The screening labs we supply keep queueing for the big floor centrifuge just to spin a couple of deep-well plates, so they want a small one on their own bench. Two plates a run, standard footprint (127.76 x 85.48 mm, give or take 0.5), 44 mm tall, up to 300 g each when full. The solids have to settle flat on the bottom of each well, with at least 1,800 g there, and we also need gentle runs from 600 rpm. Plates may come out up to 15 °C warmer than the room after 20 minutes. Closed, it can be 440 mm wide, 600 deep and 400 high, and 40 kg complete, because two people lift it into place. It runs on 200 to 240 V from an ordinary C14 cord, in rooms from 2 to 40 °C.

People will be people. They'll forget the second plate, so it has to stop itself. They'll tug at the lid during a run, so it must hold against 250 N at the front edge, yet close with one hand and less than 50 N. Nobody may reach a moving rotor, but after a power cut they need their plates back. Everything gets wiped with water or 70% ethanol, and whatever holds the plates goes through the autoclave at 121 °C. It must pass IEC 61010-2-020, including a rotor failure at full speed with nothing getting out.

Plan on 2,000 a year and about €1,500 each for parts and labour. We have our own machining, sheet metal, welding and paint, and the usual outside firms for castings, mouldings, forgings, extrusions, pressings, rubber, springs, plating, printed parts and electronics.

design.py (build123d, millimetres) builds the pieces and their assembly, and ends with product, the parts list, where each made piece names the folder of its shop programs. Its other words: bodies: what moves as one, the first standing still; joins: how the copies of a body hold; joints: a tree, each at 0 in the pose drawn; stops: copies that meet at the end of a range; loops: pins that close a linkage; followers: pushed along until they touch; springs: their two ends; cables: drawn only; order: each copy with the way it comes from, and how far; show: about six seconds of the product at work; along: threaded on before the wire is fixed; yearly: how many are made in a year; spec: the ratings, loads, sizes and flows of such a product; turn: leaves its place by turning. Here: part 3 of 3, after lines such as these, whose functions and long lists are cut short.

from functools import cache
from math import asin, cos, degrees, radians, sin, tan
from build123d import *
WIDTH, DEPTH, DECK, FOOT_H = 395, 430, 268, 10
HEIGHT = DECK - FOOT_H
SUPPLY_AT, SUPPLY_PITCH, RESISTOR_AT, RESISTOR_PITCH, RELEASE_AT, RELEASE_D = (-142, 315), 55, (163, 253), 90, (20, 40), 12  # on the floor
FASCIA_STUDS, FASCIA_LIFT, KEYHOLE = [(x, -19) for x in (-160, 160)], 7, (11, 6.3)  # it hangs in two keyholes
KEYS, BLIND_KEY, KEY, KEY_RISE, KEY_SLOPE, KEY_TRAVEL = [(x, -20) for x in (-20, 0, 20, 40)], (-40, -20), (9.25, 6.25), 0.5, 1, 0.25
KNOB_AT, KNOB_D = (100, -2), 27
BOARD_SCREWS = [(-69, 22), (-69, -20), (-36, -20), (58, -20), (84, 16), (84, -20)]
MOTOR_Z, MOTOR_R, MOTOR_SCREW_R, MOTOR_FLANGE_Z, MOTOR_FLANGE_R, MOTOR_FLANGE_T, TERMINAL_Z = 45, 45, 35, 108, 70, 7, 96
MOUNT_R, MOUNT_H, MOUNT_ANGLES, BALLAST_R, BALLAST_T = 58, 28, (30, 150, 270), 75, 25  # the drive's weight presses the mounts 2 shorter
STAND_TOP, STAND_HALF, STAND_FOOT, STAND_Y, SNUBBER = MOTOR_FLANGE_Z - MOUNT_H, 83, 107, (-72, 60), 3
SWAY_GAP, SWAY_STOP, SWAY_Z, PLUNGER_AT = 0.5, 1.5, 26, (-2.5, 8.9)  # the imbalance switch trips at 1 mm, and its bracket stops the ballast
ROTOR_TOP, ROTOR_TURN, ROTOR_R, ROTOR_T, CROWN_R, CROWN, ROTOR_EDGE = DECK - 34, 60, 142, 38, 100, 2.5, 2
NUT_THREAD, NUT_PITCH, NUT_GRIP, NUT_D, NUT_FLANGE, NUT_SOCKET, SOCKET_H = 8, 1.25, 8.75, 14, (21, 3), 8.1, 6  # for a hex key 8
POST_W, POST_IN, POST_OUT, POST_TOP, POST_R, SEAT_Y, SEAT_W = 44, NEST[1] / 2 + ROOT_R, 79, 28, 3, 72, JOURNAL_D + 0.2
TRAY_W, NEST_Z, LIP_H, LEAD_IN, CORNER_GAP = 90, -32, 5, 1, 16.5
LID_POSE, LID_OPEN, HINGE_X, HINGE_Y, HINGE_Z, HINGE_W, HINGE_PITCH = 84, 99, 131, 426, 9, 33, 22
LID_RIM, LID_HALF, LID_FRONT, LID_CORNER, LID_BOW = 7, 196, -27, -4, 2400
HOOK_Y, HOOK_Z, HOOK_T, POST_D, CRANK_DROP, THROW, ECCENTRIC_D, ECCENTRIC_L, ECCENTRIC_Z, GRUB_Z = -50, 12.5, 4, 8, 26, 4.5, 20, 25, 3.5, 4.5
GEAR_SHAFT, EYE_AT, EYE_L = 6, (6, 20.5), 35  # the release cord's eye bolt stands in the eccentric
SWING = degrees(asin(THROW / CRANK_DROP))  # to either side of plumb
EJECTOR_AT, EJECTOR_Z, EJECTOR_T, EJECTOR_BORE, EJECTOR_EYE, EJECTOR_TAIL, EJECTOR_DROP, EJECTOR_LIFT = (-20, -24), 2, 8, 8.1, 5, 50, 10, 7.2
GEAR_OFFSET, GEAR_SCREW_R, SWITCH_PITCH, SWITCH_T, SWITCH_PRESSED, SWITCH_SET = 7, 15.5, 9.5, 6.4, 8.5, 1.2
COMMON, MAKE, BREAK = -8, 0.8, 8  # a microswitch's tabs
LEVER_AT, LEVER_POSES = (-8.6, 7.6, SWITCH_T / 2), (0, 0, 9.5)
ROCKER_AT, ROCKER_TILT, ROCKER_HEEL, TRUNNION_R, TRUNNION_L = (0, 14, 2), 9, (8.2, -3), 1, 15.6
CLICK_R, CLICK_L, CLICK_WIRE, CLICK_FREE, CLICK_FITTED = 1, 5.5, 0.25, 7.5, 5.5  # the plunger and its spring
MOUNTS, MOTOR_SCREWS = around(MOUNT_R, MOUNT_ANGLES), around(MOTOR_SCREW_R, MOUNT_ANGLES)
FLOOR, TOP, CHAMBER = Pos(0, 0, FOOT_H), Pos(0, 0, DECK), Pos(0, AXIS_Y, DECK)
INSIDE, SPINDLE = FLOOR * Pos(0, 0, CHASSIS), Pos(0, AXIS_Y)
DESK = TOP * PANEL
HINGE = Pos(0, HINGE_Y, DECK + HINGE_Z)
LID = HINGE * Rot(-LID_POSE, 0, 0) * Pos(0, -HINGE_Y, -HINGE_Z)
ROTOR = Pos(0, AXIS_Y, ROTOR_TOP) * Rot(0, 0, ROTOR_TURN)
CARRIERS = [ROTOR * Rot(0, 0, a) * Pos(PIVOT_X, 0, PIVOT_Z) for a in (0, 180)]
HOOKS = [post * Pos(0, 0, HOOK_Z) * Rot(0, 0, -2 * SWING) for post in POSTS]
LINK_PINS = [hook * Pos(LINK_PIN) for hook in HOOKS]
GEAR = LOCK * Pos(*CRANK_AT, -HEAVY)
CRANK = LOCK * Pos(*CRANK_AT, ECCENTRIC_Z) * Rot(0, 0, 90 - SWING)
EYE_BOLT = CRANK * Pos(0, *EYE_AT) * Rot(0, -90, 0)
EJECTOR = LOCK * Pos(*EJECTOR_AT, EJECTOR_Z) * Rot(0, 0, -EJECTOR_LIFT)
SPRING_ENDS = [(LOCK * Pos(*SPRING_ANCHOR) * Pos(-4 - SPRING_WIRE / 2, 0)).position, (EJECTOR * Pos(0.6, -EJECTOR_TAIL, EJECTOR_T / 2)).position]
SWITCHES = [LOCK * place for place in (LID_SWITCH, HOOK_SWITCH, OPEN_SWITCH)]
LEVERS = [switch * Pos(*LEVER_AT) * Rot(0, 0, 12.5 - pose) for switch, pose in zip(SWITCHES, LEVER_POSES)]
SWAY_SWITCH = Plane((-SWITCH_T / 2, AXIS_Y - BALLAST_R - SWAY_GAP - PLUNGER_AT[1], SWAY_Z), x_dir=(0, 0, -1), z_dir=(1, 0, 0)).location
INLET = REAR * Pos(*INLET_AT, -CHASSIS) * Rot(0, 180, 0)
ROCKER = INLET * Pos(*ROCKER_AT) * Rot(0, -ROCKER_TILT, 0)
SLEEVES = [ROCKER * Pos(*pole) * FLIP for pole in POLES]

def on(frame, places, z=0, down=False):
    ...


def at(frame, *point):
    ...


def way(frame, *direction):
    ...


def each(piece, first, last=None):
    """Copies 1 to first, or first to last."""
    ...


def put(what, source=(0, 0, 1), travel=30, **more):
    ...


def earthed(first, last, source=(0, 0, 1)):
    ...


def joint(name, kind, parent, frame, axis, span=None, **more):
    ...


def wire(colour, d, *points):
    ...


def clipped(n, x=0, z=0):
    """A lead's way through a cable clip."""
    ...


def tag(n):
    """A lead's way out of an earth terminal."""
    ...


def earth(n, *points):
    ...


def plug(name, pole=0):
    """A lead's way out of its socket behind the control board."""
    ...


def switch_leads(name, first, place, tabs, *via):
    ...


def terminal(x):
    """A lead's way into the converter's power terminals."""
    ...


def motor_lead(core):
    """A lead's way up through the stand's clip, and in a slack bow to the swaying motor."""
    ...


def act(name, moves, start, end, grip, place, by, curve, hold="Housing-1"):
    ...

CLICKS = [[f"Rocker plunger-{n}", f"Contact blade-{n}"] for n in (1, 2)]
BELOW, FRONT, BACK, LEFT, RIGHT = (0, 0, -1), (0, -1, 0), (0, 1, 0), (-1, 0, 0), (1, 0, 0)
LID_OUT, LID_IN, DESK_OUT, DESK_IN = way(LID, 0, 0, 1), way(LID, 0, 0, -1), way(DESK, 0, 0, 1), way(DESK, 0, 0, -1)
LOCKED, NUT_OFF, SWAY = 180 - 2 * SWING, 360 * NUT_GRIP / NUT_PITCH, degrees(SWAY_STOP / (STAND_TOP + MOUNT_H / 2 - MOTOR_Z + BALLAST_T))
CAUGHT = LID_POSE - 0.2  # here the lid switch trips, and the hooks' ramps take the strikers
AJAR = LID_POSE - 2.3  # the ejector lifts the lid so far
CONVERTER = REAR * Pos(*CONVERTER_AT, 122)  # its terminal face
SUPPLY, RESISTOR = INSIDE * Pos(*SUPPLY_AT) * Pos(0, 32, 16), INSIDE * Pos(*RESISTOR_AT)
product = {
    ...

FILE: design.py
    "joints": [
        joint("lid", "hinge", "frame", HINGE, RIGHT, [LID_POSE - LID_OPEN, LID_POSE], holds_by=["Hinge foot-1", "Hinge leaf-1"]),
        joint("sway", "hinge", "frame", SPINDLE * Pos(*MOUNTS[0], STAND_TOP + MOUNT_H / 2), LEFT, [-SWAY, SWAY], flexes="Mount rubber-1", holds_by="load"),
        joint("spindle", "hinge", "sway", ROTOR, (0, 0, 1)),
        joint("nut", "screw", "spindle", ROTOR, (0, 0, 1), [0, NUT_OFF], pitch=NUT_PITCH, comes_out=True),
        joint("rotor", "slide", "spindle", ROTOR, (0, 0, 1), [0, 80], comes_out=True, after={"nut": NUT_OFF}),
        # the field swings the carriers out; they lift off their pins only when they hang level
        *[joint(f"carrier {n}", "turn-slide", "rotor", c, (0, 0, 1), {"slide": [0, 60], "turn": [-90, 90]}, about=way(c, *FRONT), comes_out=True, holds_by="load") for n, c in enumerate(CARRIERS, 1)],
        *[joint(f"plate {n}", "slide", f"carrier {n}", c, (0, 0, 1), [0, 70], comes_out=True) for n, c in enumerate(CARRIERS, 1)],
        joint("lock", "hinge", "frame", GEAR, BELOW),
        *[joint(f"hook {n}", "hinge", "frame", h, (0, 0, 1)) for n, h in enumerate(HOOKS, 1)],
        joint("link", "hinge", "hook 2", LINK_PINS[1], (0, 0, 1)),
        *[joint(f"lever {n}", "hinge", "frame", LEVERS[n - 1], BELOW, [-pose, 10.5 - pose]) for n, pose in enumerate(LEVER_POSES, 1)],
        joint("ejector", "hinge", "frame", EJECTOR, (0, 0, 1), [0, EJECTOR_LIFT]),
        joint("plunger", "slide", "frame", SWAY_SWITCH * Pos(*PLUNGER_AT, SWITCH_T / 2), FRONT, [0, 1]),
        joint("knob", "hinge", "frame", DESK * Pos(*KNOB_AT), BELOW),
        *[joint(f"button {n}", "slide", "frame", k, BELOW, [0, KEY_TRAVEL]) for n, k in enumerate(on(DESK, KEYS), 1)],
        joint("mains", "hinge", "frame", ROCKER, BACK, [0, 2 * ROCKER_TILT], holds_by=CLICKS[0]),
        *[joint(f"click {n}", "slide", "mains", s, BELOW, [0, 1]) for n, s in enumerate(SLEEVES, 1)],
    ],
    "springs": [{"copy": "Ejector spring-1", "from": ["frame", list(SPRING_ENDS[0])], "to": ["ejector", list(SPRING_ENDS[1])]},
                *[{"copy": f"Rocker spring-{n}", "from": ["mains", at(s)], "to": [f"click {n}", at(s, 0, 0, CLICK_FITTED)]} for n, s in enumerate(SLEEVES, 1)]],
    "stops": [{"joint": "sway", "at": SWAY, "between": ["Ballast-1", "Switch bracket-1"]},
              {"joint": "lid", "at": LID_POSE, "between": ["Striker-1", "Hook-1"]},
              {"joint": "lid", "at": LID_POSE - LID_OPEN, "between": ["Hinge leaf-1", "Hinge foot-1"]},
              *[{"joint": "mains", "at": a, "between": ["Mains rocker-1", "Mains inlet-1"]} for a in (0, 2 * ROCKER_TILT)]],
    "loops": [{"between": ["hook 2", "lock"], "type": "slot", "at": at(CRANK, 0, THROW, HOOK_Z - ECCENTRIC_Z + HOOK_T / 2), "axis": BACK, "along": way(HOOKS[1] * Rot(0, 0, SWING), *BACK)},
              {"between": ["link", "hook 1"], "at": at(LINK_PINS[0], 0, 0, -2), "axis": BACK}],
    "followers": [{"joint": "rotor", "between": ["Retaining ring-1", "Clamping nut-1"], "toward": -1},
                  {"joint": "ejector", "between": ["Ejector-1", "Striker-1"], "toward": -1},
                  *[{"joint": f"lever {n}", "between": [f"Microswitch lever-{n}", c], "toward": -1} for n, c in enumerate(("Ejector-1", "Link screw-1", "Link screw-2"), 1)],
                  {"joint": "plunger", "between": ["Imbalance switch plunger-1", "Ballast-1"], "toward": -1},
                  *[{"joint": f"button {n}", "between": [f"Key switch button-{n}", "Foil-1"], "toward": -1} for n in (1, 2, 3, 4)],
                  *[{"joint": f"click {n}", "between": pair, "toward": -1} for n, pair in enumerate(CLICKS, 1)]],
    "cables": [
        *[wire(c, 2.5, at(INLET, x, -11.5, -32), at(INLET, x, -11.5, -45), (-75, 345 + x, 45), *clipped(5, x / 5)[::-1], *onward) for c, x, onward in (
            ("brown", -7, [(60, 332, 18), (130, 318, 18), (143, 296, 24), at(RESISTOR, -8, 28, 22), at(RESISTOR, -4, 10, 20)]),
            ("blue", 7, [(60, 326, 18), (94, 306, 20), (98, 296, 32), *terminal(-20)]))],
        wire("brown", 2.5, at(RESISTOR, 4, 10, 20), at(RESISTOR, 4, 22, 26), (150, 276, 68), (100, 286, 68), *terminal(-28)),  # the converter's live runs through the resistor's cut-out
        *[wire(c, 2.5, at(INLET, x, -11.5, -32), at(INLET, x, -15, -48), at(SUPPLY, -x - 10, 0, 15), at(SUPPLY, -x - 10)) for c, x in (("brown", -7), ("blue", 7))],
        earth(1, (-135, 382, 24), at(INLET, 0, -30, -36), at(INLET, 0, -15.5, -30)),
        earth(2, (-110, 362, 42), at(SUPPLY, 4, 0, 15), at(SUPPLY, 4)),
        earth(3, (138, 276, 28), *terminal(20)),
        earth(4, (104, 260, 26), *motor_lead(3)),
        earth(5, (-98, 84, 60), *tag(9)[::-1]),
        earth(6, (-165, 72, 36), *tag(8)[::-1]),
        earth(7, (-108, 441, 250), *[("lid", at(LID, HINGE_W / 2 + 2 - HINGE_X, y, 14)) for y in (DEPTH + 8, DEPTH, DEPTH - 14)], *[("lid", p) for p in tag(10)[::-1]]),
        *[wire(c, 2.5, *terminal(x)[::-1], (102 + x / 2, 250 - x / 2, 33), *motor_lead(k)) for k, (c, x) in enumerate((("black", -8), ("grey", 0), ("brown", 8)))],
        *[wire("white", 2.5, *terminal(45 + x)[::-1], at(RESISTOR, x, 46, 16), at(RESISTOR, x, 38, 9)) for x in (-8, 8)],
        *[wire(c, 1.6, *plug("supply", k), (-75 + 3 * k, 4, 150), (-78 + 3 * k, 25, 90), (-76, 50, 24), *clipped(1, 2 * k - 1, -1), (-92, 130, 26), (-122, 180, 26), *clipped(2, 2 * k - 1, -1),
               (-128 + 3 * k, 270, 44), (-126 + 3 * k, 325, 47), at(SUPPLY, 12 + 7 * k, 0, 14), at(SUPPLY, 12 + 7 * k)) for k, c in enumerate(("red", "black"))],
        wire("grey", 3, *plug("converter"), (90, 4, 150), (80, 25, 70), (78, 50, 24), *clipped(3, 1.5), (95, 130, 26), (122, 175, 26), *clipped(4, 1.5), (129, 245, 40), at(CONVERTER, 25, 25, 25), at(CONVERTER, 25, 25)),
        wire("grey", 3, *plug("sensor"), (55, 4, 150), (70, 20, 90), (74, 50, 24), *clipped(3, -1.5), (91, 130, 26), (118, 175, 26), *clipped(4, -1.5), (114, 216, 60), (80, 172, TERMINAL_Z),
             ("sway", at(SPINDLE * Rot(0, 0, -55), MOTOR_R, 0, TERMINAL_Z))),  # the signals leave the motor apart from its mains terminals
        *[wire(c, 1.6, *plug("lock", k), (85, -10, 146 - 3 * k), (105, 2, 143 - 3 * k), (135, 4, 140 - 3 * k), at(GEAR, x, -45, -10), at(GEAR, x, -36, -55), at(GEAR, x, -20, -74), at(GEAR, x, -GEAR_OFFSET, -63.3))
          for k, (c, x) in enumerate((("red", -11), ("black", 11)))],
        *switch_leads("switches", 0, SWITCHES[0], (COMMON, MAKE), (-86, 8, 205)),
        *switch_leads("switches", 2, SWITCHES[1], (COMMON, MAKE), (-90, 5, 158), (-115, 18, 158)),
        *switch_leads("switches", 4, SWITCHES[2], (COMMON, MAKE), (-30, 0, 176), (55, 14, 194), (72, 30, 194)),
        *switch_leads("imbalance", 0, SWAY_SWITCH, (COMMON, BREAK), (-60, 4, 140), (-72, 25, 90), (-76, 50, 28), *clipped(1, -1, 1), (-45, 106, 24), (0, 112, 28)),
        wire("red", 1.5, ("lock", at(EYE_BOLT, 0, 0, EYE_L + 3)), (140, 14, 90), (138, 34, 26), (115, 44, 15), (85, 33, 15), (55, 52, 15), (30, 43, 27),
             at(INSIDE, *RELEASE_AT, 10), at(FLOOR, *RELEASE_AT)),  # the release cord; locking takes up its slack
    ],
    "order": [
        {"group": "guard", "steps": [{"put": ["Guard ring-1"]}, put(each("Guard foot", 3), BELOW), put(each("Bowl lug", 4))]},
        {"group": "drive", "steps": [
            {"put": ["Motor stand-1"]}, put(each("Clinch nut M6", 5, 8)), put("Clinch nut M4-27", LEFT), put([*each("Mount end", 6), *each("Mount rubber", 3)]), put(each("Mount screw", 3), BELOW),
            put(["Motor-1", "Motor shaft-1"], travel=70), put(each("Flange screw", 3)), put("Ballast-1", BELOW, 40), put(each("Motor screw", 3), BELOW, 40), put("Cable clip-6", RIGHT), put("Case screw-29", RIGHT)]},
        {"group": "sway switch", "steps": [
            {"put": ["Switch bracket-1"]}, put(["Imbalance switch-1", "Imbalance switch plunger-1"], RIGHT), put(each("Switch screw", 7, 8), RIGHT), put(each("Switch nut", 7, 8), LEFT)]},
        {"group": "hooks", "steps": [{"put": ["Link-1"]}, put(each("Hook", 2), FRONT), put(each("Link washer", 2), BACK), put(each("Link screw", 2), BACK), put(each("Nut", 11, 12), FRONT)]},
        {"group": "release arm", "steps": [{"put": ["Eye bolt-1"]}, put("Nut-13", way(EYE_BOLT, *BELOW))]},
        {"group": "lock unit", "steps": [
            {"put": ["Lock plate-1"]}, put(each("Clinch nut M5", 4), BELOW), put(each("Hook post", 2), FRONT), put(each("Post screw", 2), BACK),
            put(["Gear motor-1", "Gear motor shaft-1"], BACK), put(each("Gear screw", 3), FRONT), put("Eccentric-1", FRONT), put("Set screw-1", way(CRANK, *BACK)),
            put([*each("Microswitch", 3), *each("Microswitch lever", 3)], FRONT), put(each("Switch screw", 6), FRONT), put(each("Switch nut", 6), BACK),
            *[put(c, FRONT) for c in ("Ejector washer-1", "Ejector-1", "Ejector washer-2", "Ejector spring-1", each("Ejector screw", 2))], put(each("Ejector nut", 2), BACK),
            put("@hooks", FRONT), put(each("Clip", 2), BELOW, 7), put("@release arm", way(EYE_BOLT, 0, 0, 1))]},
        {"group": "board", "steps": [{"put": ["Control board-1"]}, put([*each("Key switch", 4), *each("Key switch button", 4), *each("Lamp", 2), "Encoder-1", "Encoder shaft-1"], DESK_OUT)]},
        {"group": "dial", "steps": [{"put": ["Knob-1"]}, put("Knob ring-1", DESK_IN)]},
        {"group": "angle", "steps": [{"put": ["Fascia bracket-1"]}, put(each("Clinch nut M4", 24, 26))]},

        {"group": "front", "steps": [
            {"put": ["Fascia-1"]}, put("Panel frame-1", DESK_IN), put("Pane-1", DESK_OUT), put("Foil-1", DESK_OUT), put(["Display-1", "Display screen-1"], DESK_IN), put(each("Board screw", 4), DESK_IN),
            put("@board", DESK_IN, 50), put(each("Board screw", 5, 4 + len(BOARD_SCREWS)), DESK_IN), put("@dial", DESK_OUT),
            put("@angle", BACK), put([*each("Shell screw", 4, 5), *each("Fascia stud", 2)], BACK)]},
        {"group": "chamber", "steps": [{"put": ["Bowl-1"]}, put("Weld stud-2", BELOW), *earthed(9, 9, BELOW)]},
        {"group": "hood", "steps": [{"put": ["Housing-1"]}, put("Weld stud-1", RIGHT), *earthed(8, 8, RIGHT), put("Rim ring-1"), put("@lock unit", BELOW, HEIGHT), put(each("Lock screw", 4))]},
        {"group": "shell", "steps": [{"put": ["Lid shell-1"]}, put(each("Spacer", 2), LID_IN, 60), put("Sight glass-1", LID_OUT)]},
        {"group": "cover", "steps": [
            {"put": ["Lid liner-1"]}, put([*each("Stud", 6), *each("Hinge stud", 4)], LID_IN), put("Weld stud-3", LID_OUT), *earthed(10, 10, LID_OUT),
            put([*each("Striker", 2), *each("Hinge arm", 2)], LID_OUT, 40), put([*each("Hinge leaf", 2), *each("Hinge foot", 2)], LID_OUT, 40),
            put(each("Nut", 10), LID_OUT), put("@shell", LID_OUT, 60), put([*each("Shell screw", 3), *each("Case screw", 15, 16)], LID_IN)]},
        {"group": "head", "steps": [
            {"put": ["Rotor-1"]}, put(["Pivot pin-1", "Pivot pin-4"], way(ROTOR, *FRONT), 50), put(["Pivot pin-2", "Pivot pin-3"], way(ROTOR, *BACK), 50),
            put(each("Code magnet", 4), BELOW), put("Clamping nut-1"), put("Retaining ring-1")]},
        {"put": ["Base-1"]},
        put(each("Clinch nut M4", 3), RIGHT), put(each("Clinch nut M4", 4, 6), LEFT), put(each("Clinch nut M4", 7, 10), BACK), put([*each("Clinch nut M4", 11, 23), *each("Earth stud", 6)], BELOW),
        put("Earth stud-7", FRONT), put(each("Clinch nut M6", 4)), put([*each("Foot", 4), *each("Foot stud", 4)], BELOW),
        put(["Mains inlet-1", "Mains rocker-1", *each("Rocker spring", 2), *each("Rocker plunger", 2), *each("Contact blade", 2)], BACK, 40),
        put(["Power supply-1", "Brake resistor-1"]), put(each("Supply screw", 2), BELOW),
        put("Converter-1", travel=90), put(each("Case screw", 11, 14), FRONT), put("@drive", travel=100), put(each("Frame screw", 4), BELOW),
        put("@sway switch"), put(each("Case screw", 7, 10)), *earthed(1, 4), put(each("Cable clip", 5)), put(each("Case screw", 17, 21)),
        put("@guard", path=[[0, 0, 1], [0, -5, 0], [0, 0, 270]]), put(each("Frame screw", 5, 13), BELOW), put("@chamber", travel=170), put(each("Case screw", 25, 28)),
        put("@hood", travel=270), put(each("Case screw", 3), LEFT), put(each("Case screw", 4, 6), RIGHT), *earthed(5, 6), put("Release plug-1", BELOW),
        put("Motor cover-1", travel=150), put(each("Cover screw", 3)), put("@cover"), put(each("Hinge screw", 4), travel=18), *earthed(7, 7, BACK),
        put("@front", path=[[0, 0, FASCIA_LIFT], [0, -60, 0]]), put(each("Case screw", 22, 24), BELOW),
        put("@head", travel=85), put(each("Carrier", 2), travel=90), put(each("Microplate", 2), travel=90),  # the nut is turned on as the rotor goes down
    ],
    "show": [
        {"move": {"spindle": 180}, "seconds": 1},
        {"move": {"lid": LID_POSE}, "seconds": 1},
        {"move": {"lock": LOCKED, "knob": 120}, "light": True, "seconds": 0.6},
        {"move": {"spindle": 1080, "carrier 1.turn": 90, "carrier 2.turn": 90}, "seconds": 1},
        {"move": {"spindle": 1800, "carrier 1.turn": 0, "carrier 2.turn": 0}, "seconds": 1},
        {"move": {"lock": 0}, "seconds": 0.4},
        {"move": {"lid": AJAR}, "seconds": 0.2},
        {"move": {"lid": 0}, "seconds": 0.8},
    ],
    "spec": {
        "volts": 230, "watts": 400, "rpm": 4000, "rcf": 2150, "size": [WIDTH, None, None],
        "mates": [["Carrier-1", "SBS nest"], ["Microplate-1", "SBS plate"], ["Microplate-1", "wells 96"]],
        "wetted": each("Microplate", 2), "meets": ["water", "ethanol"], "range_c": [2, 40],
        "work": [{"drive": "lock", "by": "motor", "out": "hook 1", "travel": 2 * SWING, "newtons": 2000, "rated": 700}],
        "acts": [
            act("mains switch", "mains", 0, 2 * ROCKER_TILT, "Mains rocker-1", at(INLET, 7, 14, 6), [*each("Rocker spring", 2), *CLICKS],
                [[0, 0], [0.3, 3.2], [6, 2.7], [9, 0.6], [12, -1.1], [17.7, -1.5], [18, 3]]),
            act("rotor lift", "rotor", 0, 80, "Rotor-1", at(ROTOR, 0, 55, -ROTOR_T / 2), [], [[0, 46], [80, 46]]),
            act("rotor fix", "nut", NUT_OFF, 0, "Clamping nut-1", at(ROTOR), [["Clamping nut-1", "Motor shaft-1"], ["Rotor-1", "Motor shaft-1"]], [[NUT_OFF, 40], [45, 40], [0, 5000]], "Rotor-1"),
            act("bucket hang", "carrier 1.slide", 0, 60, "Carrier-1", at(CARRIERS[0], 0, POST_IN + 6, POST_TOP - 4), [["Carrier-1", "Pivot pin-1"]], [[0, 8], [60, 8]]),
            act("tip the carrier", "carrier 1.turn", 0, 45, "Carrier-1", at(CARRIERS[0], 20, POST_IN + 6, POST_TOP), [["Carrier-1", "Pivot pin-1"]], [[0, 0.4], [20, 3.2], [45, 6.2]], "Rotor-1"),
            act("plate in nest", "plate 1", 0, 70, "Microplate-1", at(CARRIERS[0], 0, 0, 4), [["Microplate-1", "Carrier-1"]], [[0, 1.1], [LIP_H, 1], [70, 1]]),
            act("close the lid", "lid", 0, CAUGHT, "Lid shell-1", at(LID, 0, LID_FRONT + 7, 13), ["bought torque hinges", "Ejector spring-1", ["Lid liner-1", "Rim ring-1"]],
                [[0, 25], [45, 14], [AJAR, 9], [AJAR + 0.1, 33], [CAUGHT, 43]]),
            act("knob detent", "knob", 0, 18, "Knob-1", at(DESK, *KNOB_AT, 8), ["the bought encoder's detent"], [[0, 0], [4.5, 10], [9, 0], [13.5, -6], [18, 0]]),
            act("key press", "button 3", 0, KEY_TRAVEL, "Key switch button-3", at(DESK, *KEYS[2], KEY_RISE), ["the bought switch's dome"], [[0, 0], [0.15, 3.5], [0.2, 2], [KEY_TRAVEL, 4]]),  # through the foil
            act("open the lid", "lid", AJAR, 0, "Lid shell-1", at(LID, 0, LID_FRONT + 1, LID_RIM), ["bought torque hinges"], [[AJAR, 18], [45, 13], [0, 2]]),
        ],
    },
}
